**Kick-off: table colour television receiver**

Households replacing an old living-room set want a 55 cm picture from a receiver that fits existing furniture. We plan 200,000 a year, priced in the middle of the market. Cost matters, but the set must not feel flimsy.

**Already fixed**
- The picture tube is contracted: 15 kg, 100 degrees, 406 mm from face to pins, glass 456 x 360 mm, neck 29.1 mm. Its lug holes are 458 x 364 mm apart. The 408 x 306 mm picture must stay in view; rounded corners are fine.
- Supply is 220 to 240 V, 50 Hz, through a flat two-pin plug without earth.
- Connections: 9.5 mm aerial socket, 21-pin socket to EN 50049, 3.5 mm headphone jack.

**Targets**
- At most 570 mm wide, 530 high and 510 deep; under 24 kg.
- Under 70 W, silent apart from its sound, of which we want at least 4 W.
- Usable without the infrared handset, which is sold separately. Seldom-used controls stay out of sight. The mains button and keys need no more than 10 N.
- Ventilation openings no wider than 3.5 mm.
- At least 6 mm between mains conductors and touchable metal.
- A 50 N push on the top, or a 20 N pull on the underside, opens no gap over 5 mm.
- The mains cord holds against a 40 N pull.
- The set stays upright when tilted 10 degrees.
- A repairer opens the back with no more than six screws, and can then run the set.

**Our shop**
We mould plastics and assemble electronics. Our moulds can have slides but no lifters. Mains cords arrive finished and tested, with plug and board connector fitted; we don't rewire them.

---

**What the tube dictates**

1. **The load is mostly glass.** The tube is 15 kg of a set of about 21 kg. Its weight is 15 x 9.81 = 147 N, or 37 N at each lug. It is also 406 mm long, so depth is the tight dimension. I measure from the seam between the front and rear mouldings. The front crown lies 138 mm ahead of it and the back 318 mm behind, 456 mm in all. The neck board ends 286 mm behind the seam, which leaves 29 mm to the inside of the back.

2. **The housing divides just behind the tube's rim.** The front cabinet carries everything; the rear cover closes it and steadies the board's rear edge. The alternative is a full-depth cabinet with a flat back. At the 510 mm limit its tube screws would sit 464 mm inside the mouth, and the mould core would be as deep. Here the lug seats are 92 mm inside the seam.

3. **The cabinet's floor runs on as a tongue, 240 mm behind the seam.** Two of the six feet stand under its end. The set therefore stands and runs with the cover off.

**One board from front to back**

4. **The main board lies flat under the tube.** It is 352 mm long, so the key switches, mains switch and jack solder to its front and the sockets to its rear. An upright board behind the neck loses. At the depth limit it would have 510 − 138 − 286 − 3 = 83 mm, and the flyback transformer alone is 84 mm high with its towers. On the flat board the flyback stands at the rear, below the neck and to one side. About 51 mm is free under the tube and its degaussing coil, enough for the 45 mm heat sinks.

5. **The board slides into moulded rails and needs no screws.** The rails fall and widen rearward by 1 in 100, which is the mould's draft. The board follows, from 230 mm wide in front to 237 behind. Six forks in the cover hold its rear edge.

6. **The speaker goes in the plinth.** It is 40 mm wide, and at most 22.5 mm is free between the tube's band and each side wall.

**Holding the glass**

7. **Four 6 x 25 screws with washers pull the lugs onto 13 mm bosses.** After washer and lug, 20.9 mm of screw remains in the boss. With 37 N acting 27 mm from the front wall, bending is 37 x 27 / 212 = 5 MPa, ignoring the crossed ribs. Cradle ribs guide the tube in. The lower ones stand closer, about 0.7 mm from the band, to catch it if the lugs slip.

**Closing the back with four screws**

8. **The cover screws enter four separate bosses, cemented into dovetails on the side walls.** A boss moulded on the wall would need a lifter, or a solid stem about 100 mm long from the front.

9. **The seam is a half lap with 0.6 mm of play.** That alone would absorb 1.2 mm over 513 mm, a shrinkage difference of 0.23%. The cover's centring rings bind first: they leave about 0.4 mm round the bosses, or 0.8 / 492 = 0.16%. If the first mouldings differ by more, the rings' bore must grow by 0.4 mm and the cover's screw holes by 0.2 mm. Two hooks reach under the tongue's end and two ribs under the cabinet's top to hold the mouldings together against a pull or push.

10. **The cord is laid in from the side.** Its plug is 35 mm wide and cannot pass the 10 mm bushing hole. A slot 4 mm wide at the hole admits the 3.4 mm thick cord edgewise, but not the bushing. About 8 mm² of barb seat carries the pull: 40 / 8 = 5 MPa.

**Air without a fan**

11. **Air enters by floor slots and louvres and leaves through the roof.** For a 15 K rise, 58 W needs 58 / (1.2 x 1005 x 15) = 0.0032 m³/s. The 34 roof slots, 2.5 mm wide and open over about 170 mm in plan, give 145 cm², so the air moves at 0.22 m/s. The floor adds 26 x 5 slots of 2.5 x 40 mm, or 130 cm², but the board lies over them, so they mainly cool its underside.

**Power, sound and fingers**

12. **Electronics use bought wound parts and standard devices.** A 75 W converter transformer covers the 58 W rating. The sound amplifier runs on 18 V into 4 ohm. With 2.5 V lost at the peaks it gives (9 − 2.5)² / (2 x 4) = 5.3 W.

13. **A bought two-pole switch needs 6 N and moves 3 mm.** Six keys and the jack hide behind a drop-down door with a push catch. Each key is a moulded spring arm: about 0.7 N to bend it plus 1.6 N for its switch, 2.3 N together.

**Making 200,000 a year**

- **Cabinet and cover:** injection-moulded HIPS, walls 3.5 and 3 mm. The cabinet has one slide underneath for feet, floor slots and cord duct. The cover's vents run out rearward and need no slide.
- **Cover bosses:** moulded HIPS, so that solvent cement joins them to the cabinet.
- **Small mouldings:** ABS for the door; ABS V0 for key panel, power button and the cord slot's filler; clear PC for the sensor window; PP V0 for the two bands that hold the degaussing coil.
- **Yoke wedges:** compression-moulded EPDM.
- **Heat sinks:** one 6063-T6 extrusion, sawn and drilled.
- **Earth springs:** coiled from 0.6 mm stainless wire.
- **Boards:** FR4, etched, drilled, machine-placed and wave-soldered.
- **Bought:** tube, yoke, magnet rings, coils, earth wire, anode cap, transformers, power devices, tuner, lamp, speaker, switches, sockets, push catch, cord, bushing, washers and screws.

**Assembly, with the cabinet open at the rear**

1. Cement in the cover bosses. Lay in the cord, snap its bushing home and clip the filler into the slot.
2. Fit window and door, then the key panel with its catch. Screw in the speaker.
3. Lower in the tube and tighten its screws crosswise.
4. Fit earth wire, springs, degaussing coil and bands, then wedges, yoke and magnet rings.
5. Press the power button onto the tested main board's switch. Slide the board in until 200 mm short of its stops. Plug in cord, coil and speaker, then push it home.
6. Fit neck board and anode cap. Adjust the picture.
7. Slide on the cover, drive four screws and test the insulation.

**Verdict on each target**

- **Size:** met, 513 x 475 x 456 mm; about 468 deep with the door open.
- **Mass:** met, about 21 kg.
- **Picture in view:** met only with a centred tube, 408 x 306 mm with rounded corners. The margin is only about 0.4 mm a side, so a tube 1 mm off centre loses about 0.6 mm at one edge. The cabinet's picture opening must grow by 1.5 mm on every side, which leaves 0.4 + 1.5 − 1 = 0.9 mm for scatter in tube and moulding; a thin dark border may then show.
- **Supply and connections:** plug and sockets met by the bought parts. Running from 220 to 240 V is not shown; the converter circuit must be worked out and tried at both voltages.
- **Power:** rated 58 W; to be measured.
- **Silent running:** no fan; whistle from the flyback transformer and temperatures are to be tested.
- **Sound:** about 5 W calculated; to be tested.
- **Controls:** force and concealment met, 6 N for the button and about 2.3 N for the keys behind the door. Use without the handset rests on the six keys, whose functions have yet to be defined.
- **Ventilation openings:** met, 2.5 to 3 mm. The cord slot is no vent, but at 4 to 4.5 mm it exceeds the limit. It lies underneath, and the cover shuts its mouth. A clip-in filler must close the rest once the cord is laid in, which adds one small moulding.
- **Mains spacing:** the copper is not laid out here; its layout must keep the 6 mm, and is then to be tested.
- **Push and pull:** to be tested. I estimate gaps under 4 mm at 20 N. Under 50 N the top sinks about 9 mm together with the roof, which may feel flimsy. Both need ribs underneath, running front to back; their height has to be worked out and must clear the degaussing coil, its hooks and the tube's lugs, and they may leave sink marks on top.
- **Cord pull:** 5 MPa at the barbs; to be tested. The finished cord goes in without rewiring.
- **Tilt:** estimated to tip at 17 degrees; to be tested.
- **Service:** met, four screws, and the set runs open.
- **Volume and tooling:** every moulding suits 200,000 a year, without lifters. Filling the cabinet from two gates is unproven; a flow calculation must settle the gates before the mould is cut.
- **Price:** not costed; parts, moulds and labour must be added up before release.

**Weak spots I accept or must close**

- The housing's HIPS has no flame rating. A flame-retardant grade must be qualified before sale.
- The lap is only 1.4 to 1.5 mm thick. Some pairs may fit tightly until the cover mould is tuned to the cabinet's.
- Some rib and boss junctions are about 5 mm thick and may sink. Any that mark the outside must be made thinner.
- Converter, scan and protection circuits are not drawn here and need testing under full voltage.

The model still shows the tighter picture opening, the top and roof without these ribs, and the cord slot unfilled. All three hold up the release of the cabinet, and the ribs that of the cover too.

design.py (build123d, millimetres) builds the pieces and their assembly, and ends with product, the parts list, where each made piece names the folder of its shop programs. Its other words: bodies: what moves as one, the first standing still; joins: how the copies of a body hold; joints: a tree, each at 0 in the pose drawn; holds_by: the pair that keeps a setting, or hand, or load; stops: copies that meet at the end of a range; followers: pushed along until they touch; springs: their two ends; cables: drawn only; order: each copy with the way it comes from, and how far; show: about six seconds of the product at work; set: formed after fitting; bends: pressed aside as the other moves; in_place: wound, tied or threaded where it sits; limbs: a latch, tab or flap that bends as part of its piece; yearly: how many are made in a year; spec: the ratings, loads, sizes and flows of such a product. Part 1 of 2:

FILE: design.py
"""Colour television receiver with a 55 cm picture tube. The screen faces +y; the seam of cabinet and cover lies at y = 0."""
import math
from functools import cache

from build123d import *


# Housing
WIDTH, HEIGHT, CABINET_WALL, COVER_WALL = 513, 475, 3.5, 3
FRAME_Z, FRAME_R, EDGE_R = 55, 10, 5  # underside of the frame, its corners, its front edge
PLINTH_W, PLINTH_Z, PLINTH_R = 458, 10, 7
FRONT_Y, PLINTH_Y, BOW_R = 138, 132, 1650  # crowns of the bowed fronts
DRAFT, LONG_DRAFT, PIN_DRAFT = 1 / 50, 1 / 100, 0.009
LIP_IN, LIP_H, LIP_PLAY, PLAY = 2, 3, 0.6, 0.2  # half lap at the seam, with room for the two mouldings' shrinkage
PILOT = 2.4  # for a 3 mm tapping screw
AXIS_Z = (FRAME_Z + HEIGHT) / 2
BOSS_X, BOSS_DZ, BOSS_D, BOSS_OUT = 246, 147, 10, 12
BOSS_IN, BOSS_FOOT, BOSS_LEG, BOSS_PILOT, BOSS_PLAY = 20, 30, 2.2, 3.2, 0.4
BOSS_REACH, DOVETAIL = WIDTH / 2 - CABINET_WALL - BOSS_X, 30  # to the side wall; angle of the feet's edges
COVER_SCREWS = [(sx * BOSS_X, AXIS_Z + sz * BOSS_DZ) for sx in (-1, 1) for sz in (-1, 1)]

# Rear cover
BACK_Y, BACK_BOW_R, BACK_CORNER_R = -318, 720, 18
SIDE = [(268, 20), (229, -88), (196, -155), (140, -330)]  # half width and y at each turn of the flank
TUB_SIDE = [(238, 20), (209, -68), (175, -125), (108, -310)]
FLANK_R, ROOF_EDGE_R, BELLY_EDGE_R, TUB_CORNER_R = 120, 8, 6, 18
ROOF_Y, ROOF_BOW_R, ROOF_ANGLE = -30, 2400, 21  # crease where the roof starts to fall
BELLY_Y, BELLY_ANGLE = -20, 23
TUB_Y, TUB_LEAN, SKIRT_Z, SKIRT_STEP = -263, 7, 54, 1
SLOT_W, SLOT_PITCH, SLOT_TAPER = 2.5, 7, 3
ROOF_SLOTS, ROOF_SLOT_Y, ROOF_SLOT_Z, ROOF_RIBS = 34, -128, 328, (-185, -245)
LOUVRES, LOUVRE_Z, LOUVRE_Y = 9, 59, -165
RECESS_X, RECESS_Z, RECESS_W, RECESS_H, RECESS_Y = 22, 73, 128, 84, -244
POCKET_X, POCKET_H = 240.5, 18
SEAM_RIB_X, SEAM_RIB_H, SEAM_RIB_TIP, SEAM_RIB_END, SEAM_RIB_PLAY = 50, 13, 8, -60, 1.5  # under the cabinet's top

# Floor and rails
TONGUE = [(205, 0), (121, -240)]  # half width and y of the floor's tongue
FEET, FOOT_D = [(sx * x, y) for sx in (-1, 1) for x, y in ((195, 92), (209, 12), (96, -222))], 24  # four carry the plinth, two the tongue's end
RAIL_IN, RAIL_OUT, RAIL_H, RAIL_FRONT, RAIL_END, RAIL_WALL = 107, 127.5, 7, 125.7, -205, 2.2
GUIDE_Y, GUIDE_MOUTH, STOP_X = 85, 2.5, 66
FLOOR_VENTS, FLOOR_VENT_L, FLOOR_VENT_ROWS = 26, 40, (50, -5, -60, -115, -170)
CORD_X, CORD_Y, DUCT_W, DUCT_H, DUCT_END, DUCT_WALL = -156, -60, 24, 22, -85, 2  # a duct, open below, in which the cord turns
BUSH_D, BUSH_FLATS, BUSH_HEAD, BUSH_HEAD_T, BUSH_TAIL, CORD_W, CORD_T = 10, 9, 13, 5.6, 8.4, 5.4, 3.4  # for flat cord H03VVH2-F
CORD_SLOT = 4  # passes the cord edgewise, but not the bush
TOE_X, TONGUE_GAP, FORK_TIP, FORK_LEAD = 100, 0.6, -203, 3
HOOK_X, HOOK_W, HOOK_L, HOOK_T, HOOK_LEAD = 70, 16, 12, 3, 2  # under the tongue's end, between the rear feet

SCREEN_W, SCREEN_H, SCREEN_R, BEZEL_ANGLE = 408, 306, 2, 15
FACE_Y, GLASS_W, GLASS_H, GLASS_R, BAND_T = 126, 456, 360, 40, 1.5  # 55 cm over the corners
LUG_X, LUG_DZ, LUG_Y, LUG_T, LUG_BOSS_D, FACE_GAP = 229, 182, 92, 2.5, 13, 1.5
CRADLE_X, CRADLE_DZ, CRADLE_Y, CRADLE_LEAD = (118, 125), 110, 80, 4  # ribs round the tube's band
CRADLE_PLAY, CRADLE_UNDER = 1.5, 0.8  # at the top and sides, and under the band: room for its scatter and the cabinet's shrinkage
TUBE_SCREWS = [(sx * LUG_X, AXIS_Z + sz * LUG_DZ) for sx in (-1, 1) for sz in (-1, 1)]
FUNNEL = [(45, GLASS_W, GLASS_H, GLASS_R), (10, 422, 328, 58), (-25, 355, 276, 78), (-60, 265, 212, 82), (-88, 156, 148, 70)]  # y, width, height, corner
NECK_D, BASE_D, BASE_Y, PINS_Y = 29.1, 22, -268, -280  # B10-277 base
THROAT = [(70, FUNNEL[-1][0]), (40, -118), (22, -150), (NECK_D / 2, -175)]  # radius and y
ANODE = Pos(0, -12, 152) * Rot(33, 0, 0)  # seat of the anode cap
WEDGE, YOKE_END = [(66, -92), (48, -110), (49, -111), (66, -104)], -200
COIL_D, COIL_FRONT, COIL_Y, COIL_Z, BAND_X, BAND_Y = 8, 72, -58, 116, 88, -92
SPRING_X, SPRING_DZ, SPRING_D, SPRING_WIRE, SPRING_FREE, SPRING_L, WIRE_D, WASHER_T = 236, 163, 6, 0.6, 32, 45, 1.5, 1.6
SPRING_LEAN, SPRING_TURN, WIRE_KNOT = 16.5, 30, (110, -64.5, -74)  # from each knot the earth wire takes three taut ways over the funnel
WIRE_SIDE = [(137, -58.5, -45), (160, -41.5, -13), (190, -15, 31), (208, 3, 62), (222, 25.5, 91), (229, 43, 111), (SPRING_X, LUG_Y - LUG_T, SPRING_DZ)]
WIRE_UNDER, WIRE_TAIL = [(69, -76.5, -81), (35, -82, -84), (0, -82, -84)], [(177.5, -14.5, -117.5), (204, 8.5, -134.5), (218, 25.5, -144)]
NECK_BOARD, SOCKET_H = 90, 16

# Controls
DOOR_W, DOOR_H, DOOR_T, DOOR_R, DOOR_GAP = 120, 25.5, 2.5, 5.5, 0.3  # height above the pivots, radius of the heel
PIVOT_Y, PIVOT_Z, PIVOT_D = 125, 22.5, 4
PANEL_Y, PANEL_T, PANEL_SCREWS = 116, 1.6, [(-68, 41), (68, 41)]
PANEL_RIM, PANEL_TOP, PANEL_RELIEF, LEDGES = 126, 47, 0.8, (-32, 0, 32)
KEYS, KEY_W, KEY_T, KEY_ROOT, KEY_PLAY, KEY_TRAVEL = [side * (14 + 12 * k) for side in (-1, 1) for k in range(3)], 5, 1.1, 44.5, 0.4, 0.25
CATCH_Z, CATCH_W, CATCH_H, PEG_L, PEG_H, JACK_X = 40, 8, 7, 8, 3.6, 51
WINDOW_X, WINDOW_Z, WINDOW_W, WINDOW_H, WINDOW_Y, WINDOW_T = -81, 30, 18, 9, 125, 1.5
BUTTON_X, BUTTON_D, BUTTON_L, BUTTON_RIM, BUTTON_TRAVEL = -101, 14, 8.5, 17.2, 3
SPEAKER_X, SPEAKER_Z, SPEAKER_Y, SPEAKER_W, SPEAKER_H = 175, 37, 103, 90, 40
SPEAKER_SCREWS = [(SPEAKER_X - 40, SPEAKER_Z - 15), (SPEAKER_X + 40, SPEAKER_Z + 15)]

# Main board: it lies in the rails, which fall and widen to the rear with the mould's draft
BOARD_W, BOARD_FRONT, BOARD_REAR, BOARD_T, BOARD_Z = 230, 112, -240, 1.6, 22.3
BOARD_PLAY, END_PLAY = 0.3, 0.4  # in the guides, and behind the board when it stands on its stops
FALL = Rot(math.degrees(math.atan(LONG_DRAFT)), 0, 0)
FLOOR_AT, BOARD_AT = Pos(0, 0, PLINTH_Z) * FALL, Pos(0, 0, BOARD_Z) * FALL
DECK = BOARD_AT * Pos(0, 0, BOARD_T)
SCART_X, SCART_H = 37, 41  # heights count from the board
SCART_FOOT_W, SCART_FOOT_L = 50, 32
SWITCH_H, AERIAL_X, AERIAL_H = 9, -30, 46
KEY_H, KEY_Y, KEY_TIP, SWITCH_Y, STEM, STEM_L = 4, 109, 3.6, 111, 3.3, 20
LAMP_X, LAMP_Y, FLYBACK, CONVERTER = WINDOW_X + 5.5, 119, (-76, -198), (-72, -38)
NOSE_Y = WINDOW_Y - WINDOW_T - PLAY  # a nose of the board carries lamp and remote sensor up to the window
FORKS = (-TOE_X, FLYBACK[0], AERIAL_X + 13, SCART_X - SCART_FOOT_W / 2 - 4, SCART_X + SCART_FOOT_W / 2 + 4, TOE_X)
BUSH_AT = FLOOR_AT * Pos(CORD_X, CORD_Y, DUCT_H - DUCT_WALL) * Rot(180, 0, 0)
SINK_W, SINK_D, SINK_H, SINK_BASE, SINK_PORT, TAB_H, TAB_T, LEG_Y = 42, 16, 45, 4, 15, 19, 2.7, 3.6
SINKS = {"Switching regulator": (-38, 8, -90), "Line transistor": (-88, -128, 90), "Frame amplifier": (84, -70, -90), "Sound amplifier": (84, 30, -90)}  # x, y, turn
PLUGS = {"mains": (-46, 84), "coil": (-42, 66), "line": (-71, -158), "frame": (88, -106), "speaker": (94, 72), "supply": (-34, -122), "video": (34, -88)}
NECK_PLUGS = {"supply": (-32, 38), "video": (32, 38), "earth": (-38, -38), "screen": (38, -38)}

LOW, HIGH = (Align.CENTER, Align.CENTER, Align.MIN), (Align.CENTER, Align.CENTER, Align.MAX)


def tan(degrees):
    return math.tan(math.radians(degrees))


def across(y):
    """The plane at y whose sketches read x and z; it extrudes to the rear."""
    return Plane.XZ.offset(-y)


def drafted(x, z, width, height, radius, y_from, y_to, draft):
    """A rounded block along y, of the given size at y_from, that narrows by draft on every side."""
    with BuildPart() as block:
        for y, less in ((y_from, 0), (y_to, abs(y_to - y_from) * draft)):
            with BuildSketch(across(y)), Locations((x, z)):
                RectangleRounded(width - 2 * less, height - 2 * less, max(radius - less, 0.3))
        loft(ruled=True)
    return block.part


def post(x, z, diameter, y_from, y_to, draft=DRAFT):
    """A round boss along y that thickens from y_from to y_to."""
    with BuildPart() as boss:
        for y, more in ((y_from, 0), (y_to, abs(y_to - y_from) * draft)):
            with BuildSketch(across(y)), Locations((x, z)):
                Circle(diameter / 2 + more)
        loft(ruled=True)
    return boss.part


def behind_bow(crown):
    """All that lies behind an upright bowed face."""
    with BuildPart() as room:
        with BuildSketch(Plane.XY.offset(-HEIGHT)):
            with Locations((0, crown - BOW_R)):
                Circle(BOW_R)
            Rectangle(2 * WIDTH, 2 * WIDTH, mode=Mode.INTERSECT)
        extrude(amount=3 * HEIGHT)
    return room.part


def frame_block(inset, y_to, draft):
    return drafted(0, AXIS_Z, WIDTH - 2 * inset, HEIGHT - FRAME_Z - 2 * inset, FRAME_R - inset, 0, y_to, draft)


def plinth_block(inset, y_to, height):
    return drafted(0, PLINTH_Z + height / 2, PLINTH_W - 2 * inset, height - 2 * inset, PLINTH_R - inset, 0, y_to, LONG_DRAFT)


def rim(inset):
    """The outline of the seam."""
    with BuildSketch() as outline:
        with Locations((0, AXIS_Z)):
            RectangleRounded(WIDTH - 2 * inset, HEIGHT - FRAME_Z - 2 * inset, FRAME_R - inset)
        with Locations((0, FRAME_Z)):
            RectangleRounded(PLINTH_W - 2 * inset, 2 * (FRAME_Z - PLINTH_Z - inset), PLINTH_R - inset)
    return outline.sketch


def both_sides(half):
    return [*half, *((-x, y) for x, y in reversed(half))]


@cache
def cabinet_body(inset):
    """The cabinet as a solid, inset from its skin."""
    with BuildPart() as body:
        for block, crown in ((frame_block(inset, FRONT_Y + 5, DRAFT), FRONT_Y), (plinth_block(inset, FRONT_Y, 70), PLINTH_Y)):
            with BuildPart() as storey:
                add(block)
                add(behind_bow(crown - inset), mode=Mode.INTERSECT)
                fillet(storey.faces().sort_by(Axis.Y)[-1].edges(), EDGE_R - inset - 0.5)
        add(drafted(0, AXIS_Z, SCREEN_W - 6 + 2 * inset, SCREEN_H - 6 + 2 * inset, SCREEN_R + inset, FACE_Y - 24, FRONT_Y + 5, -tan(BEZEL_ANGLE)), mode=Mode.SUBTRACT)
    return body.part


def tube_room():
    """The room behind the bezel that the tube's face takes."""
    return drafted(0, AXIS_Z, GLASS_W - 10, GLASS_H - 10, 10, 0, FRONT_Y, 0) & behind_bow(FACE_Y + FACE_GAP)


def tube_way():
    """The room that the cradle ribs leave for the tube's band; it flares at the rear. The lower ribs stand closer, to catch the tube in a fall."""
    closer = CRADLE_PLAY - CRADLE_UNDER
    with BuildPart() as way:
        for y, gap in ((CRADLE_Y - 1, CRADLE_LEAD), (CRADLE_Y + 6, CRADLE_PLAY), (FRONT_Y, CRADLE_PLAY - (FRONT_Y - CRADLE_Y) * LONG_DRAFT)):
            with BuildSketch(across(y)), Locations((0, AXIS_Z + closer / 2)):
                RectangleRounded(GLASS_W + 2 * (BAND_T + gap), GLASS_H + 2 * (BAND_T + gap) - closer, GLASS_R)
        loft(ruled=True)
    return way.part


def flare(y):
    """How far the board's edge and the rail's wall have moved outward at y."""
    return (BOARD_FRONT - y) * LONG_DRAFT


def rail(side, inset):
    """A board rail of ledge and side wall, or with inset the groove that cores it out from below."""
    with BuildPart() as beam:
        for y in (RAIL_FRONT - inset, RAIL_END + inset):
            inner, wall, outer = RAIL_IN + flare(y) + inset, BOARD_W / 2 + BOARD_PLAY + flare(y) + inset, RAIL_OUT - flare(y) - inset
            foot, ledge = PLINTH_Z + (-1 if inset else 2.5), BOARD_Z - inset
            section = [(inner - 0.2, foot), (outer + 0.3, foot), (outer, ledge + RAIL_H), (wall + 0.1, ledge + RAIL_H), (wall, ledge), (inner, ledge)]
            with BuildSketch(across(y)):
                Polygon(*[(side * x, z + y * LONG_DRAFT) for x, z in section][::side], align=None)
        loft(ruled=True)
        for y, way in ((RAIL_FRONT - inset, -1), (RAIL_END + inset, 1)):
            split(bisect_by=Plane((0, y, 0), z_dir=(0, way, -LONG_DRAFT)))
    return beam.part


def guide(side):
    """A lip over the board's front corner, with a ramp at its mouth."""
    with BuildPart() as lip:
        for y, gap in ((GUIDE_Y, GUIDE_MOUTH), (GUIDE_Y + 12, BOARD_PLAY + 2 * flare(GUIDE_Y + 12)), (RAIL_FRONT, BOARD_PLAY + 2 * flare(RAIL_FRONT))):
            with BuildSketch(across(y)), Locations((side * (BOARD_W / 2 - 1 + flare(y)), BOARD_Z + BOARD_T + gap + y * LONG_DRAFT)):
                Rectangle(4, GUIDE_MOUTH + 1 - gap, align=(Align.CENTER, Align.MIN))
        loft(ruled=True)
    return lip.part


def duct(inset):
    """The cord's duct, or with inset its hollow."""
    with BuildPart() as ridge:
        for y in (PLINTH_Y, DUCT_END - 2):
            depth = DUCT_H - inset - (-1 if inset else 2.5)
            with BuildSketch(across(y)), Locations((CORD_X, PLINTH_Z + DUCT_H - inset + y * LONG_DRAFT)):
                Trapezoid(DUCT_W - 2 * inset + 2 * (y - DUCT_END) * LONG_DRAFT + 2 * depth * tan(1), depth, 89, align=(Align.CENTER, Align.MAX))
        loft(ruled=True)
        split(bisect_by=Plane((0, DUCT_END + inset, PLINTH_Z), z_dir=(0, 1, -tan(3))))
        add(Rot(1, 0, 0) * behind_bow(PLINTH_Y - 1.5 - inset * 0.7), mode=Mode.INTERSECT)
    return ridge.part


def bush_outline(diameter, flats):
    with BuildSketch() as outline:
        Circle(diameter / 2)
        Rectangle(2 * diameter, flats, mode=Mode.INTERSECT)
    return outline.sketch


def bush_hole():
    with BuildPart() as hole:
        extrude(bush_outline(BUSH_D, BUSH_FLATS), DUCT_WALL + 0.02, both=True)
    return BUSH_AT * hole.part


def cord_slot():
    """It opens the bush's hole to the tongue's edge, so that a finished cord is laid in from the side; the cover shuts its mouth."""
    reach = TONGUE[0][0] + CORD_X
    return Pos(BUSH_AT.position) * Rot(90, 0, 0) * drafted(-reach / 2, 0, reach, CORD_SLOT, 0.3, DUCT_WALL + 1, -DUCT_H, -LONG_DRAFT)


def boss_at(x, z):
    return Pos(x, 0, z) * Rot(0, 180 * (x < 0), 0)


def foot_edge(depth, beyond):
    """A point beyond the slanted edge of a cover boss's foot, at a depth from the side wall."""
    return BOSS_REACH - depth, BOSS_FOOT / 2 - depth * tan(DOVETAIL) + beyond


def boss_seat():
    """A dovetail on the side wall for each foot of a cover boss, and a rib that stops it."""
    with BuildPart() as seat:
        for y in (0, FACE_Y):
            more = y * LONG_DRAFT
            with BuildSketch(across(y)):
                Polygon(foot_edge(BOSS_LEG + more, 0.1 - more), foot_edge(-1, 0.1 - more), foot_edge(-1, 1.1 + more), foot_edge(BOSS_LEG + more, 1.7 + more), align=None)
        loft(ruled=True)
        add(drafted(BOSS_REACH - 1, BOSS_FOOT / 2 - 6.5, 2.6, 1.4, 0.3, BOSS_IN, FACE_Y, -LONG_DRAFT))
        mirror(about=Plane.XY)
    return seat.part

@cache
def make_cabinet():
    inside = cabinet_body(CABINET_WALL / 2)
    with BuildPart() as cabinet:
        add(cabinet_body(0))
        add(cabinet_body(CABINET_WALL), mode=Mode.SUBTRACT)
        add(tube_room(), mode=Mode.SUBTRACT)
        with BuildSketch(across(0)):  # lip
            add(rim(LIP_IN))
            add(rim(CABINET_WALL), mode=Mode.SUBTRACT)
        extrude(amount=LIP_H)

        # floor, feet, rails and the cord's duct
        with BuildSketch(Plane(FLOOR_AT)):
            Polygon(*both_sides([(TONGUE[0][0], 1), *TONGUE])[::-1], align=None)
        extrude(amount=CABINET_WALL, dir=(0, 0, 1))
        for x, y in FEET:
            with Locations((x, y)):
                Cone(FOOT_D / 2 - 0.5, FOOT_D / 2, PLINTH_Z + y * LONG_DRAFT + 1.5, align=LOW)
                Cone(FOOT_D / 2 - 3, FOOT_D / 2 - 3.3, PLINTH_Z + y * LONG_DRAFT - 0.3, align=LOW, mode=Mode.SUBTRACT)
        for side in (-1, 1):
            add([rail(side, 0), guide(side)])
            add(drafted(side * STOP_X, BOARD_Z - 3.6, 1.8, 13, 0.3, BOARD_FRONT, PLINTH_Y - 3, -LONG_DRAFT))  # stop
            add(rail(side, RAIL_WALL), mode=Mode.SUBTRACT)
        add(duct(0))
        add([duct(DUCT_WALL), bush_hole(), cord_slot()], mode=Mode.SUBTRACT)
        with BuildSketch(Plane(FLOOR_AT)):
            with Locations(*[(0, y) for y in FLOOR_VENT_ROWS]), GridLocations(SLOT_PITCH, 0, FLOOR_VENTS, 1):
                Rectangle(SLOT_W, FLOOR_VENT_L)
        extrude(amount=CABINET_WALL + 1, both=True, mode=Mode.SUBTRACT)

        # bosses and seats behind the front
        with BuildPart():
            for x, z in TUBE_SCREWS:
                sx, sz = math.copysign(1, x), math.copysign(1, z - AXIS_Z)
                add(post(x, z, LUG_BOSS_D, LUG_Y, FRONT_Y, LONG_DRAFT))
                add(drafted(x + 6 * sx, z, 42, 1.8, 0.3, LUG_Y, FRONT_Y, -LONG_DRAFT))  # crossed ribs, flush with the seat
                add(drafted(x, z + 8 * sz, 1.8, 44, 0.3, LUG_Y, FRONT_Y, -LONG_DRAFT))
                add(drafted(sx * (GLASS_W + WIDTH) / 4, AXIS_Z + sz * CRADLE_DZ, (WIDTH - GLASS_W) / 2, 1.4, 0.3, CRADLE_Y, FRONT_Y, -LONG_DRAFT))
                band, wall = AXIS_Z + sz * GLASS_H / 2, HEIGHT if sz > 0 else BOARD_Z + RAIL_H  # the lower cradle ribs stand on the rails
                for rib in CRADLE_X:
                    add(drafted(sx * rib, (band + wall) / 2, 1.4, abs(band - wall), 0.3, CRADLE_Y, FRONT_Y, -LONG_DRAFT))
            add(tube_way(), mode=Mode.SUBTRACT)
            add([boss_at(x, z) * boss_seat() for x, z in COVER_SCREWS])
            add(drafted(SPEAKER_X, SPEAKER_Z, SPEAKER_W - 10, SPEAKER_H - 4, 17, SPEAKER_Y, FRONT_Y, -LONG_DRAFT))
            add(drafted(SPEAKER_X, SPEAKER_Z, SPEAKER_W - 13, SPEAKER_H - 7, 15.5, SPEAKER_Y, FRONT_Y, LONG_DRAFT), mode=Mode.SUBTRACT)
            add(drafted(WINDOW_X, WINDOW_Z, WINDOW_W + 4, WINDOW_H + 4, 4, WINDOW_Y, FRONT_Y, -DRAFT))
            for screws, y in ((SPEAKER_SCREWS, SPEAKER_Y), (PANEL_SCREWS, PANEL_Y)):
                for x, z in screws:
                    add(post(x, z, 6, y, FRONT_Y, LONG_DRAFT))
            add(inside, mode=Mode.INTERSECT)
        for screws, pilot, y, crown in ((TUBE_SCREWS, 4.8, LUG_Y, FRONT_Y), (SPEAKER_SCREWS, PILOT, SPEAKER_Y, PLINTH_Y), (PANEL_SCREWS, PILOT, PANEL_Y, PLINTH_Y)):
            for x, z in screws:
                add(post(x, z, pilot, y, crown - x * x / (2 * BOW_R) - CABINET_WALL + 0.5, -PIN_DRAFT), mode=Mode.SUBTRACT)

        # openings of the plinth
        with BuildSketch(across(FRONT_Y)):
            with Locations((0, PIVOT_Z - DOOR_R - DOOR_GAP)):  # the door's top edge rises as it is pushed in
                Rectangle(DOOR_W + 2 * DOOR_GAP, DOOR_H + DOOR_R + 3 * DOOR_GAP, align=(Align.CENTER, Align.MIN))
            with Locations((WINDOW_X, WINDOW_Z)):
                RectangleRounded(WINDOW_W, WINDOW_H, 2)
            with Locations((BUTTON_X, on_deck(0, PLINTH_Y, SWITCH_H).Z)):
                Circle(BUTTON_D / 2 + 0.75)
        extrude(amount=FRONT_Y - WINDOW_Y + 1, mode=Mode.SUBTRACT)
        with BuildSketch(across(FRONT_Y)), Locations((SPEAKER_X, SPEAKER_Z)), GridLocations(0, 4.5, 1, 5):
            Rectangle(SPEAKER_W - 32, 2)
        extrude(amount=FRONT_Y - SPEAKER_Y, mode=Mode.SUBTRACT)
    return cabinet.part


def make_cover_boss():  # a piece of its own: on the cabinet its front would need a lifter, which these moulds lack, or a solid stem 100 long
    """Its origin lies on the screw, at the seam; two legs with dovetailed feet reach the wall."""
    with BuildPart() as boss:
        for y in (0, BOSS_IN):  # foot
            less = y * LONG_DRAFT
            with BuildSketch(across(y)):
                Polygon((BOSS_REACH - BOSS_LEG + less, BOSS_REACH + less), (BOSS_REACH + 1, BOSS_REACH + less), foot_edge(-1, -less), foot_edge(BOSS_LEG - less, -less), align=None)
        loft(ruled=True)
        add(Rot(0, -50, 0) * drafted(BOSS_REACH, 0, 2 * BOSS_REACH, BOSS_LEG, 0.3, 0, BOSS_IN, LONG_DRAFT))  # leg
        mirror(about=Plane.XY)
        split(bisect_by=Plane((BOSS_REACH, 0, 0), z_dir=(-1, -DRAFT, 0)))
        add([post(0, 0, BOSS_D, 0, BOSS_IN, -LONG_DRAFT), post(0, 0, BOSS_D, 0, -BOSS_OUT, -LONG_DRAFT)])
        chamfer(boss.faces().sort_by(Axis.Y)[0].edges(), 0.8)
        add(post(0, 0, BOSS_PILOT, -BOSS_OUT, 6, -PIN_DRAFT), mode=Mode.SUBTRACT)
        add(post(0, 0, BOSS_PILOT + 1.5, BOSS_IN, 6, -DRAFT), mode=Mode.SUBTRACT)
    return boss.part


def on_deck(x, y, z=0):
    """Where a point over the main board lies in the set."""
    return (DECK * Pos(x, y, z)).position


def flank_plan(turns, inset):
    """The plan of the cover's waisted flanks."""
    with BuildSketch() as plan:
        Polygon(*both_sides(turns)[::-1], align=None)
        fillet(plan.vertices().filter_by_position(Axis.Y, turns[2][1] - 1, turns[1][1] + 1), FLANK_R)
        if inset:
            offset(amount=-inset, kind=Kind.INTERSECTION)
    return plan.sketch


def on_roof(y, below=0):
    """Radius and height of the roof's cone on the centre line at y."""
    return ROOF_BOW_R + ROOF_Y - y, HEIGHT + (y - ROOF_Y) * tan(ROOF_ANGLE) - below / math.cos(math.radians(ROOF_ANGLE))


def round_roof(points, degrees):
    """A section of radii and heights, swept along the roof's bow."""
    with BuildPart() as ring:
        with BuildSketch(Plane.XZ.rotated((0, 0, -90 - degrees / 2))):
            Polygon(*points, align=None)
        revolve(revolution_arc=degrees)
    return Pos(0, ROOF_BOW_R + ROOF_Y) * ring.part


def tub(inset):
    with BuildPart() as part:
        with BuildSketch():
            add(flank_plan(TUB_SIDE, inset))
        extrude(amount=AXIS_Z)
        split(bisect_by=Plane((0, TUB_Y, PLINTH_Z), z_dir=(0, 1, tan(TUB_LEAN))).offset(inset))
        fillet(part.faces().sort_by(Axis.Y)[0].edges().sort_by(SortBy.LENGTH).filter_by(lambda e: abs(e.center().X) > 1), TUB_CORNER_R - inset)
    return part.part


def recess(more):
    return drafted(RECESS_X, RECESS_Z, RECESS_W + 2 * more, RECESS_H + 2 * more, 1.5 + more, RECESS_Y + more, BACK_Y + 25, -tan(3))


def pocket(x, z, more):
    return drafted(math.copysign(POCKET_X + 20, x), z, 40 + 2 * more, POCKET_H + 2 * more, 4 + more, -BOSS_OUT - COVER_WALL + more, -80, -DRAFT)


@cache
def cover_body(inset):
    """The rear cover as a solid, inset from its skin."""
    with BuildPart() as hood:
        with BuildSketch() as plan:
            add(flank_plan(SIDE, inset))
            with Locations((0, BACK_Y + BACK_BOW_R)):
                Circle(BACK_BOW_R - inset, mode=Mode.INTERSECT)
            fillet(plan.vertices().group_by(Axis.Y)[0], BACK_CORNER_R - inset)
        extrude(amount=HEIGHT + 50)
        front, rear = on_roof(60, inset), on_roof(-360, inset)
        add(round_roof([front, (front[0], -50), (rear[0], -50), rear], 16), mode=Mode.INTERSECT)
        split(bisect_by=Plane((0, BELLY_Y, FRAME_Z), z_dir=(0, tan(BELLY_ANGLE), 1)).offset(inset))
        for end, radius in ((-1, ROOF_EDGE_R), (0, BELLY_EDGE_R)):
            fillet([e for e in hood.faces().sort_by(Axis.Z)[end].edges() if e.center().Y < 5], radius - inset)
        add(frame_block(inset, BACK_Y - 5, DRAFT), mode=Mode.INTERSECT)
    with BuildPart() as base:
        add(tub(inset))
        split(bisect_by=Plane((0, 0, SKIRT_Z - inset), z_dir=(0, LONG_DRAFT, -1)))
        add(tub(inset + SKIRT_STEP))
        add(plinth_block(inset, BACK_Y, AXIS_Z - 40), mode=Mode.INTERSECT)
    with BuildPart() as body:
        add([hood.part, base.part])
        add([recess(inset), *(pocket(x, z, inset) for x, z in COVER_SCREWS)], mode=Mode.SUBTRACT)
    return body.part


def vee_slot(plane, length, depth):
    """A slot that runs along the plane's normal, from depth under its origin, and widens upward."""
    with BuildPart() as slot:
        with BuildSketch(plane), Locations((0, -depth)):
            flare = 2 * depth * tan(SLOT_TAPER)
            Polygon((-SLOT_W / 2, 0), (SLOT_W / 2, 0), (SLOT_W / 2 + flare, 2 * depth), (-SLOT_W / 2 - flare, 2 * depth), align=None)
        extrude(amount=length)
    return slot.part


@cache
def cover_vents():
    """Roof slots and louvres; all run out to the rear, so that the cavity forms them."""
    with BuildPart() as roof_slot:
        add(vee_slot(Plane((0, ROOF_SLOT_Y, on_roof(ROOF_SLOT_Y)[1]), x_dir=(1, 0, 0), z_dir=(0, -1, -tan(ROOF_ANGLE))), 220, 5))
        with Locations((0, BACK_Y + 5, ROOF_SLOT_Z)):
            Box(SLOT_W, 20, 38, align=LOW)
    vents = [Pos((k - (ROOF_SLOTS - 1) / 2) * SLOT_PITCH, 0) * roof_slot.part for k in range(ROOF_SLOTS)]
    turn, end = Vector(TUB_SIDE[2]), Vector(TUB_SIDE[3])
    start = turn + (end - turn) * ((LOUVRE_Y - turn.Y) / (end.Y - turn.Y))
    louvre = vee_slot(Plane(start, x_dir=(0, 0, -1), z_dir=end - turn), 150, 5)
    for z in (LOUVRE_Z + k * SLOT_PITCH for k in range(LOUVRES)):
        vents += [Pos(0, 0, z) * louvre, Pos(0, 0, z) * louvre.mirror(Plane.YZ)]
        for x_from, x_to in ((-110, RECESS_X - RECESS_W / 2 - 6), (RECESS_X + RECESS_W / 2 + 6, 110)):
            y = TUB_Y - (z - PLINTH_Z) * tan(TUB_LEAN)
            vents.append(drafted((x_from + x_to) / 2, z, x_to - x_from, SLOT_W, 0.5, y + 5, y - 1, -tan(SLOT_TAPER)))
    return vents


def tongue_gap():
    """The opening in the cover's floor that the cabinet's tongue fills."""
    with BuildPart() as gap:
        with BuildSketch():
            Polygon(*both_sides(TONGUE)[::-1], align=None)
            offset(amount=TONGUE_GAP, kind=Kind.INTERSECTION)
        extrude(amount=PLINTH_Z + 7)
    return gap.part


def scart_outline(more):
    """The keyed mouth of a 21-pin socket, EN 50049."""
    with BuildSketch() as mouth:
        Polygon((-26, 8.5), (-21, -8.5), (26, -8.5), (26, 8.5), align=None)
        offset(amount=more)
    return mouth.sketch


def fork():
    """It holds the board's rear edge; its long lower jaw rides on the tongue and props the board."""
    end, edge = TONGUE[-1][1] - TONGUE_GAP, on_deck(0, BOARD_REAR, -BOARD_T)
    sole, seat, ramp = PLINTH_Z + CABINET_WALL + end * LONG_DRAFT, edge.Y - END_PLAY, FORK_TIP - 6
    over = edge.Z + BOARD_T + BOARD_PLAY
    with BuildPart() as rib:
        with BuildSketch(Plane.YZ):
            Polygon((TUB_Y, sole + 3), (end, sole + 3), (end, sole), (ramp, sole + (ramp - end) * LONG_DRAFT), (FORK_TIP, sole + FORK_LEAD),
                    (FORK_TIP, edge.Z - FORK_LEAD), (ramp, edge.Z - (ramp - seat) * PIN_DRAFT), (seat, edge.Z),
                    (seat, over), (seat + 3, over + 0.05), (seat + 10, over + FORK_LEAD), (seat + 10, over + 6.5), (TUB_Y, over + 7), align=None)
        extrude(amount=2, both=True)
        add(drafted(0, BOARD_Z, 1.4, 40, 0.3, FORK_TIP, TUB_Y, -PIN_DRAFT), mode=Mode.INTERSECT)
    return rib.part


def hook():
    """It reaches under the tongue's end, so that the floor cannot be pulled away from the board's live underside."""
    end = TONGUE[-1][1] - TONGUE_GAP
    seat, floor = PLINTH_Z + end * LONG_DRAFT - PLAY, PLINTH_Z - end * LONG_DRAFT + 1
    root, tip, under = end - HOOK_T, end + HOOK_L, seat - HOOK_T
    with BuildPart() as lug:
        with BuildSketch(Plane.YZ):
            Polygon((root, floor), (root + 0.5, under + 0.1), (end, under), (tip, under + 0.2), (tip, seat - HOOK_LEAD),
                    (end + HOOK_L / 2, seat - 0.1), (end, seat), (end, floor), align=None)
        extrude(amount=HOOK_W / 2, both=True)
        with BuildSketch():
            Polygon(*both_sides([(HOOK_W / 2 - 0.1, root), (HOOK_W / 2, end), (HOOK_W / 2 - 0.3, tip)]), align=None)
        extrude(amount=floor, mode=Mode.INTERSECT)
    return lug.part


def seam_rib():
    """It reaches from the roof under the cabinet's top, so that a push there cannot open the seam over the anode."""
    root, seat, heel = -LIP_H - PLAY, HEIGHT - CABINET_WALL - SEAM_RIB_PLAY, HEIGHT - SEAM_RIB_H
    with BuildPart() as rib:
        with BuildSketch(Plane.YZ):
            Polygon((SEAM_RIB_END, heel - 1), (SEAM_RIB_TIP, heel), (SEAM_RIB_TIP, seat - FORK_LEAD), (0, seat - 0.1), (root, seat), (root, HEIGHT - 2),
                    *((y, on_roof(y, COVER_WALL - 1)[1]) for y in (ROOF_Y, SEAM_RIB_END)), align=None)
        extrude(amount=2, both=True)
        add(drafted(0, HEIGHT, 1.2, 40, 0.3, SEAM_RIB_TIP, SEAM_RIB_END, -PIN_DRAFT), mode=Mode.INTERSECT)
    return rib.part


def boss_socket():
    """A coned ring that centres the cover on a boss before the lip meets."""
    bore, mouth = BOSS_D / 2 + BOSS_PLAY, -LIP_H - 0.5
    return turned([(bore - 0.1, -BOSS_OUT - 1), (bore + 2.6, -BOSS_OUT - 1), (bore + 2.5, mouth), (bore + 1.6, mouth), (bore, mouth - 3)])


def socket_mouths():
    """The windows for the 21-pin and aerial sockets, chamfered on the inside."""
    steps = ((RECESS_Y + COVER_WALL, 3.8), (RECESS_Y + 1.2, 2), (RECESS_Y, 1.95))  # y and room round the mouth
    with BuildPart() as mouths:
        for y, more in steps:
            with BuildSketch(across(y)), Locations((SCART_X, on_deck(0, RECESS_Y, SCART_H).Z)):
                add(scart_outline(more))
        loft(ruled=True)
        for y, more in steps:
            with BuildSketch(across(y)), Locations((AERIAL_X, on_deck(0, RECESS_Y, AERIAL_H).Z)):
                Circle(4.5 + more)
        loft(ruled=True)
    return mouths.part


@cache
def make_rear_cover():
    with BuildPart() as cover:
        add(cover_body(0))
        add(cover_body(COVER_WALL), mode=Mode.SUBTRACT)
        with BuildSketch(across(0)):  # rebate for the cabinet's lip
            add(rim(LIP_IN - LIP_PLAY))
        extrude(amount=LIP_H + PLAY, mode=Mode.SUBTRACT)
        add([tongue_gap(), *cover_vents()], mode=Mode.SUBTRACT)
        for y in ROOF_RIBS:  # ties under the roof's bars
            radius, z = on_roof(y, COVER_WALL)
            add(round_roof([(radius, z), (radius, z + 1), (radius - 9, z + 3.6), (radius - 9, z + 0.2)], 5.6))
        end = TONGUE[-1][1] - TONGUE_GAP
        sole = PLINTH_Z + CABINET_WALL + end * LONG_DRAFT
        add([Pos(x, 0) * fork() for x in FORKS])
        for side in (-1, 1):
            add([Pos(side * HOOK_X, 0) * hook(), Pos(side * SEAM_RIB_X, 0) * seam_rib()])
        for side in (-1, 1):  # toes rest on the tongue over the rear feet
            for reach in (BOARD_REAR + 6, end - 14):
                add(drafted(side * TOE_X, sole + 2, 6, 4, 0.5, end, reach, 0.1))
        add([Pos(x, 0, z) * boss_socket() for x, z in COVER_SCREWS])
        add(socket_mouths(), mode=Mode.SUBTRACT)
        with BuildSketch(across(-BOSS_OUT)), Locations(*COVER_SCREWS):
            Circle(2.5)
        extrude(amount=COVER_WALL, mode=Mode.SUBTRACT)
    return cover.part


def make_door():
    """Its origin lies on the pivots."""
    with BuildPart() as door:
        with BuildSketch(Plane.YZ):
            Circle(DOOR_R)
            Circle(DOOR_R - DOOR_T, mode=Mode.SUBTRACT)
            Rectangle(DOOR_R, DOOR_R, align=(Align.MIN, Align.MAX), mode=Mode.INTERSECT)
            with Locations((DOOR_R, 0)):
                Rectangle(DOOR_T, DOOR_H, align=(Align.MAX, Align.MIN))
        extrude(amount=DOOR_W / 2, both=True)
        for side in (-1, 1):
            add(drafted(side * DOOR_W / 2, -0.5, 2 * DOOR_T, PIVOT_D + 2, 0.3, DOOR_R - 1.5, -PIVOT_D / 2 - 0.1, DRAFT))  # cheek
        with BuildSketch():
            Polygon(*both_sides([(DOOR_W / 2 - 0.1, -DOOR_R), (DOOR_W / 2, 0), (DOOR_W / 2 - 0.1, DOOR_R)]), align=None)
        extrude(amount=DOOR_H, both=True, mode=Mode.INTERSECT)
        for side in (-1, 1):
            with BuildSketch(Plane.YZ.offset(side * (DOOR_W / 2 - 1))):
                Circle(PIVOT_D / 2)
            extrude(amount=side * 4.5)
        with BuildSketch(Plane((0, DOOR_R - DOOR_T, CATCH_Z - PIVOT_Z))):  # arrow-headed peg for the catch
            Polygon(*both_sides([(2.5, 0), (1, 4.8 - PEG_L), (1, 3 - PEG_L), (1.7, 2.6 - PEG_L), (0.4, -PEG_L)])[::-1], align=None)
        extrude(amount=PEG_H / 2, both=True)
    return door.part


def panel_tray(inset):
    top, bottom = PANEL_TOP - inset, PIVOT_Z - DOOR_R - DOOR_GAP - PANEL_T + inset
    return drafted(0, (top + bottom) / 2, DOOR_W + 2 * (DOOR_GAP + PANEL_T - inset), top - bottom, 2 - inset, PANEL_RIM - PANEL_Y, inset - PANEL_T, LONG_DRAFT)


def panel_relief():
    """The tray's top rim stands back, so that the door can push the catch through its whole stroke."""
    return drafted(0, PANEL_TOP, DOOR_W + 2 * DOOR_GAP + 0.2, 8, 0.3, PANEL_RIM - PANEL_Y, PANEL_RIM - PANEL_Y - PANEL_RELIEF, DRAFT)

def make_key_panel():
    """A tray behind the door: it traps the pivots, stops the door and carries six keys on spring arms."""
    key_z = on_deck(0, KEY_Y, KEY_H).Z
    with BuildPart() as panel:
        add(panel_tray(0))
        with BuildSketch(across(0)):
            with Locations((0, PANEL_SCREWS[0][1])):
                RectangleRounded(2 * PANEL_SCREWS[1][0] + 10, 9, 3)
        extrude(amount=PANEL_T)
        add([panel_tray(PANEL_T), panel_relief()], mode=Mode.SUBTRACT)
        with BuildSketch(Plane.YZ), Locations((PIVOT_Y - PANEL_Y + 2, PIVOT_Z)):
            SlotCenterToCenter(4, PIVOT_D + 2 * PLAY)
        extrude(amount=DOOR_W, both=True, mode=Mode.SUBTRACT)
        with BuildSketch(across(0)):
            with Locations(*[(x, KEY_ROOT) for x in KEYS]):
                Rectangle(KEY_W + 3, KEY_ROOT - key_z + 4.5, align=(Align.CENTER, Align.MAX))
                Rectangle(KEY_W, KEY_ROOT - key_z + 3, align=(Align.CENTER, Align.MAX), mode=Mode.SUBTRACT)
            with Locations((0, CATCH_Z)):
                Rectangle(CATCH_W + PLAY, CATCH_H + PLAY)
            with Locations((JACK_X, key_z)):
                Circle(3.7)
            with Locations(*PANEL_SCREWS):
                Circle(1.7)
        extrude(amount=PANEL_T, mode=Mode.SUBTRACT)
        with BuildSketch(across(-KEY_T)), Locations(*[(x, KEY_ROOT) for x in KEYS]):  # the arms are thinned
            Rectangle(KEY_W + 1, KEY_ROOT - key_z - 2, align=(Align.CENTER, Align.MAX))
        extrude(amount=PANEL_T, mode=Mode.SUBTRACT)
        for x in LEDGES:  # ramps under the main board's front edge
            add(drafted(x, BOARD_Z + (PANEL_Y - PANEL_T) * LONG_DRAFT - 1, 4, 2, 0.3, -PANEL_T, -8, 0.08))
        for x in KEYS:
            add(post(x, key_z, KEY_W - 0.6, 1.2, 0, 0.1))
            add(post(x, key_z, 2, on_deck(0, KEY_Y + KEY_TIP, KEY_H).Y + KEY_PLAY - PANEL_Y, -PANEL_T, 0.1))
    return panel.part


def make_catch_body():
    with BuildPart() as body:
        add(drafted(0, 0, CATCH_W, CATCH_H, 0.5, 0, -16, 0))
        add(drafted(0, 0, CATCH_W + 3, CATCH_H + 1, 0.5, 0, 1, 0))
        with BuildSketch():  # barbs behind the panel
            Polygon(*both_sides([(CATCH_W / 2 + 0.5, -PANEL_T - 0.1), (CATCH_W / 2, -6)])[::-1], align=None)
        extrude(amount=1.5, both=True)
        add(drafted(0, 0, 6.2, 4.2, 0.3, 1, -8, 0), mode=Mode.SUBTRACT)
    return body.part


def make_catch_slider():
    tip = PIVOT_Y + DOOR_R - DOOR_T - PEG_L - PANEL_Y
    with BuildPart() as slider:
        with BuildSketch():
            Polygon(*both_sides([(3, -6), (3, tip + 4), (2.2, tip + 4.6), (1.1, tip + 3.5), (1.1, tip + 3), (2.2, tip + 2.4), (2.2, -5), (0.5, -5), (0.5, tip)]), align=None)
        extrude(amount=2, both=True)
    return slider.part


def make_window():
    """It lies between the cabinet's front and the main board, whose nose backs its flange."""
    with BuildPart() as window:
        add(drafted(0, 0, WINDOW_W + 3, WINDOW_H + 4, 2, 0, -WINDOW_T, 0))
        add(drafted(0, 0, WINDOW_W + 0.08, WINDOW_H + 0.08, 2.04, 0, 2.5, 0))
        add(drafted(0, 0, WINDOW_W + 0.08, WINDOW_H + 0.08, 2.04, 2.5, 5, 0.05))
        add(drafted(0, 0, WINDOW_W - 3, WINDOW_H - 3, 0.8, -WINDOW_T, 3.5, DRAFT), mode=Mode.SUBTRACT)
    return window.part


def make_power_button():
    """Its origin is the end of the switch's stem; its rim keeps it behind the cabinet's front."""
    with BuildPart() as button:
        add(post(0, 0, BUTTON_D - 0.4, 1.6, -BUTTON_L, 0.015))
        fillet(button.edges().sort_by(Axis.Y)[-1], 1.5)
        add(post(0, 0, BUTTON_RIM, 1.2 - BUTTON_L, -BUTTON_L, 0))
        add(post(0, 0, BUTTON_D - 3.4, 0, -BUTTON_L, 0.015), mode=Mode.SUBTRACT)
        add(post(0, 0, 6.6, -6, 0))
        with BuildSketch(across(0)):
            Rectangle(STEM - 0.08, STEM - 0.08)
        extrude(amount=6, mode=Mode.SUBTRACT)
    return button.part


def make_cord_holder():
    """Two hinged halves close on the flat cord and snap into a hole with two flats; the head lies outside, toward +z."""
    barb = DUCT_WALL + 0.1
    with BuildPart() as bush:
        Cylinder(BUSH_D / 2 - 0.1, barb, align=HIGH)
        with Locations((0, 0, -barb)):
            Cone(BUSH_D / 2 - 0.9, BUSH_D / 2 + 0.5, BUSH_TAIL - barb, align=HIGH)
        Box(2 * BUSH_D, BUSH_FLATS - 0.2, 2 * BUSH_TAIL, mode=Mode.INTERSECT)
        extrude(bush_outline(BUSH_HEAD, BUSH_FLATS + 2.4), BUSH_HEAD_T)
        with BuildSketch():  # the ridges that kink the cord are left off
            SlotOverall(CORD_W, CORD_T)
        extrude(amount=BUSH_TAIL, both=True, mode=Mode.SUBTRACT)
    return bush.part


def turned(profile, degrees=360):
    """A section of radii and y, turned about the tube's axis."""
    with BuildPart() as part:
        with BuildSketch():
            Polygon(*profile, align=None)
        revolve(axis=Axis.Y, revolution_arc=degrees)
    return part.part


def make_tube():
    # The evacuated bulb is drawn solid
    with BuildPart() as tube:
        add(drafted(0, 0, GLASS_W, GLASS_H, GLASS_R, FUNNEL[0][0], FACE_Y + 1, 0))
        add(behind_bow(FACE_Y), mode=Mode.INTERSECT)
        for y, width, height, corner in FUNNEL:
            with BuildSketch(across(y)):
                RectangleRounded(width, height, corner)
        loft()
        add(turned([(0, THROAT[0][1]), *THROAT, (NECK_D / 2, BASE_Y), (BASE_D / 2, BASE_Y), (BASE_D / 2, PINS_Y), (0, PINS_Y)]))
        add(drafted(0, 0, GLASS_W + 2 * BAND_T, GLASS_H + 2 * BAND_T, GLASS_R + BAND_T, 52, LUG_Y + 6, 0))  # steel band
        with BuildSketch(across(LUG_Y)):
            with GridLocations(2 * LUG_X - 6, 2 * LUG_DZ - 12, 2, 2):
                RectangleRounded(32, 38, 6)
            with GridLocations(2 * LUG_X, 2 * LUG_DZ, 2, 2):
                Circle(4, mode=Mode.SUBTRACT)
            with GridLocations(2 * SPRING_X, 2 * SPRING_DZ, 2, 2):  # eyes for the earth wire and its springs
                Circle(1.5, mode=Mode.SUBTRACT)
        extrude(amount=LUG_T)
        with BuildSketch(across(COIL_FRONT - COIL_D / 2)), GridLocations(280, GLASS_H + 10, 2, 2):  # hooks for the coil
            Rectangle(12, 16)
        extrude(amount=BAND_T)
        with Locations(ANODE):
            Cylinder(30, 12, align=HIGH)
            Hole(3.5, 1)
        with Locations(ANODE * Pos(0, 0, -1)):
            Cylinder(5, 3, align=HIGH, mode=Mode.SUBTRACT)
    return tube.part


def make_anode_cap():
    with BuildPart() as cap:
        Cone(29, 8, 9, align=LOW)
        Cylinder(3.3, 1.1, align=HIGH)
        with Locations((0, 0, -1.1)):
            Cone(2.5, 4, 2.4, align=HIGH)  # hook
        add(post(0, 8, 9, 4, -30, 0))
    return cap.part


def make_yoke():
    with BuildPart() as yoke:
        add(turned([WEDGE[2], WEDGE[3], (74, -104), (74, -116), (58, -122), (50, -150), (36, -165), (42, -168), (42, -182), (19, -184), (19, YOKE_END),
                    (NECK_D / 2, YOKE_END), (NECK_D / 2, -180), (25, -150), (43, -118)]))
        with Locations((0, -165, 46)):
            Box(44, 30, 16)  # terminal block
        with Locations((0, YOKE_END + 7, 22)):
            Box(14, 10, 10)  # ears of the clamp
    return yoke.part


def make_wedge():
    return turned(WEDGE, 16)


def make_magnet_rings():
    with BuildPart() as rings:
        add(post(0, 0, 36, 0, -26, 0))
        for k in range(6):
            with BuildSketch(across(-2 - 3 * k)):
                Circle(22)
                with PolarLocations(25, 1, 40 + 20 * k):
                    Rectangle(12, 6)
            extrude(amount=2)
        add(post(0, 0, NECK_D, 0, -26, 0), mode=Mode.SUBTRACT)
    return rings.part


def make_coil():
    """One of the two loops of the degaussing coil."""
    top = GLASS_H / 2 + BAND_T + COIL_D / 2
    half = [(165, COIL_FRONT, top), (165, 42, top), (160, 8, 171), (142, -26, 143), (115, COIL_Y, COIL_Z)]
    with BuildPart() as coil:
        with BuildLine() as path:
            FilletPolyline(*half, *((-x, y, z) for x, y, z in reversed(half)), radius=12, close=True)
        with BuildSketch(Plane(path.wire() @ 0, z_dir=path.wire() % 0)):
            Circle(COIL_D / 2)
        sweep()
    return coil.part


def band_outline():
    with BuildSketch() as outline:
        with BuildLine():
            ThreePointArc((COIL_Y - 4.8, COIL_Z), (BAND_Y, 0), (COIL_Y - 4.8, -COIL_Z))
        trace(line_width=1.5)
        with Locations((COIL_Y, COIL_Z), (COIL_Y, -COIL_Z)):
            Circle(COIL_D / 2 + 1.6)
            Circle(COIL_D / 2 + 0.05, mode=Mode.SUBTRACT)
            Rectangle(COIL_D, COIL_D - 1, align=(Align.MIN, Align.CENTER), mode=Mode.SUBTRACT)
    return outline.sketch


def make_coil_band():
    with BuildPart() as band:
        with BuildSketch(Plane.YZ):
            add(band_outline())
        extrude(amount=3, both=True)
    return band.part


def make_spring():
    # Its envelope, without coils and hooks
    with BuildPart() as spring:
        Cylinder(SPRING_D / 2, SPRING_L, align=LOW)
        Cylinder(SPRING_D / 2 - SPRING_WIRE, SPRING_L, align=LOW, mode=Mode.SUBTRACT)
    return spring.part


def spring_at(side):
    """A spring leans from its lug onto the funnel's shoulder, in line with the earth wire's tail."""
    y = LUG_Y - LUG_T - SPRING_D / 2 * math.sin(math.radians(SPRING_LEAN))
    return Pos(side * SPRING_X, y, -SPRING_DZ) * Rot(0, -side * SPRING_TURN, 0) * Rot(90 - SPRING_LEAN, 0, 0)


def make_earth_wire():
    """A U from the upper lugs round under the throat; a tail from each crimped knot to a spring draws it onto the funnel's coating."""
    end = spring_at(1) * Pos(0, 0, SPRING_L)
    with BuildPart() as wire:
        with Locations(WIRE_KNOT, end.position):
            Sphere(WIRE_D)
        with Locations(end * Pos(0, 0, -2.5) * Rot(90, 0, 0)):
            Torus(1.7, 0.6)  # eye for the spring's hook; those at the upper lugs are left off
        for way in (WIRE_SIDE, WIRE_UNDER, [*WIRE_TAIL, end.position]):
            with BuildLine() as path:
                FilletPolyline(WIRE_KNOT, *way, radius=20)
            with BuildSketch(Plane(path.wire() @ 0, z_dir=path.wire() % 0)):
                Circle(WIRE_D / 2)
            sweep()
        mirror(about=Plane.YZ)
    return wire.part


def make_speaker():
    with BuildPart() as speaker:
        add(drafted(0, 0, SPEAKER_W, SPEAKER_H, 4, 0, -1.5, 0))
        add(drafted(0, 0, SPEAKER_W - 10, SPEAKER_H - 4, 17.9, -1.5, -20, 0.35))
        add(post(0, 0, 32, -20, -34, 0))
        add(drafted(0, 0, SPEAKER_W - 16, SPEAKER_H - 10, 14.9, 0, -10, 0.9), mode=Mode.SUBTRACT)
        with BuildSketch(across(0)), GridLocations(SPEAKER_W - 10, SPEAKER_H - 10, 2, 2):
            Circle(1.8)
        extrude(amount=1.5, mode=Mode.SUBTRACT)
    return speaker.part


def sink_at(name):
    x, y, turn = SINKS[name]
    return Pos(x, y) * Rot(0, 0, turn)


def sink_screws():
    return [(sink_at(name) * Pos(side * SINK_PORT, SINK_BASE)).position for name in SINKS for side in (-1, 1)]


def board_outline():
    """Its sides follow the rails' walls."""
    front, rear, nose = BOARD_W / 2, BOARD_W / 2 + flare(BOARD_REAR), WINDOW_W / 2
    return [(-rear, BOARD_REAR), (rear, BOARD_REAR), (front, BOARD_FRONT), (WINDOW_X + nose, BOARD_FRONT), (WINDOW_X + nose, NOSE_Y),
            (WINDOW_X - nose, NOSE_Y), (WINDOW_X - nose, BOARD_FRONT), (-front, BOARD_FRONT)]


def make_main_board():
    with BuildPart() as board:
        with BuildSketch() as plan:
            Polygon(*board_outline(), align=None)
            fillet(plan.vertices(), 1)
            with Locations(*sink_screws()):
                Circle(1.6, mode=Mode.SUBTRACT)
        extrude(amount=BOARD_T)
    return board.part


def make_neck_board():
    with BuildPart() as board:
        with BuildSketch():
            RectangleRounded(NECK_BOARD, NECK_BOARD, 1)
        extrude(amount=BOARD_T)
    return board.part


def sink_section():
    """Flat toward -y for the device; six fins and two open screw ports."""
    with BuildSketch() as section:
        Rectangle(SINK_W, SINK_BASE, align=(Align.CENTER, Align.MIN))
        with GridLocations((SINK_W - 2) / 5, 0, 6, 1):
            Rectangle(2, SINK_D, align=(Align.CENTER, Align.MIN))
        with Locations((-SINK_PORT, SINK_BASE), (SINK_PORT, SINK_BASE)):
            Rectangle(10, 6)
            Circle(PILOT / 2, mode=Mode.SUBTRACT)
            Rectangle(1.2, 3, align=(Align.CENTER, Align.MIN), mode=Mode.SUBTRACT)
    return section.sketch


def make_heat_sink():
    with BuildPart() as sink:
        extrude(sink_section(), SINK_H)
        add(post(0, TAB_H, PILOT, 0, SINK_BASE, 0), mode=Mode.SUBTRACT)
    return sink.part


def make_power_device():
    with BuildPart() as device:
        with BuildSketch(Plane.YZ):
            Polygon((0, 6), (0, TAB_H + 3.3), (-TAB_T, TAB_H + 3.3), (-TAB_T, TAB_H - 3.5), (-4.6, TAB_H - 3.5), (-4.6, 6), (-3.1, 6), (-LEG_Y - 5, 0), (-LEG_Y + 1, 0), (-2.6, 6), align=None)
        extrude(amount=5, both=True)
        add(post(0, TAB_H, 3.2, 0, -TAB_T, 0), mode=Mode.SUBTRACT)
    return device.part


def make_flyback():
    with BuildPart() as flyback:
        Cylinder(23, 62, align=LOW)
        with Locations((0, -22, 8)):
            Box(34, 18, 62, align=LOW)
        with Locations((0, 20, 4)):
            Box(14, 22, 70, align=LOW)  # ferrite core
        with Locations((-10, -8, 62), (10, -26, 62)):
            Cylinder(5, 22, align=LOW)  # anode and focus towers
        for z in (28, 54):
            add(post(0, z, 8, -31, -39, 0))  # focus and screen knobs
    return flyback.part


def make_converter():
    with BuildPart() as transformer:
        Box(40, 32, 5, align=LOW)
        Box(36, 12, 44, align=LOW)
        Cylinder(13, 37, align=LOW)
    return transformer.part


def make_tuner():
    with BuildPart() as tuner:
        Box(14, 62, AERIAL_H + 8, align=(Align.CENTER, Align.MIN, Align.MIN))
        add(post(0, AERIAL_H, 11, 0, -11, 0))
        add(post(0, AERIAL_H, 9.5, -2, -11, 0), mode=Mode.SUBTRACT)  # aerial socket, IEC 61169-2
        add(post(0, AERIAL_H, 3.4, 0, -9, 0))
    return tuner.part


def make_scart():
    with BuildPart() as socket:
        with BuildSketch(across(14)), Locations((0, SCART_H)):
            add(scart_outline(1.5))
        extrude(amount=19)
        Box(SCART_FOOT_W, 12, SCART_H - 5, align=(Align.CENTER, Align.MIN, Align.MIN))
        for side in (-1, 1):  # braces, each with two solder lugs, take the plug's push
            with BuildSketch(Plane.YZ.offset(side * SCART_FOOT_W / 2)):
                Polygon((12, 0), (SCART_FOOT_L, 0), (SCART_FOOT_L, 4), (14, SCART_H), (12, SCART_H), align=None)
            extrude(amount=-3 * side)
        with BuildSketch(across(1)), Locations((0, SCART_H)):  # the flange takes its pull to the cover
            RectangleRounded(70, 19, 3)
        extrude(amount=2)
        with BuildSketch(across(5)), Locations((0, SCART_H)):  # groove for the plug's shell
            add(scart_outline(0.1))
            Polygon((-23.9, 7), (-19.9, -7), (24.5, -7), (24.5, 7), align=None, mode=Mode.SUBTRACT)
        extrude(amount=10, mode=Mode.SUBTRACT)
        with BuildSketch(across(5)), Locations((1, SCART_H + 2.54), (2.9, SCART_H - 2.54)), GridLocations(3.81, 0, 10, 1):
            Rectangle(1.2, 3.4)
        extrude(amount=10, mode=Mode.SUBTRACT)
    return socket.part
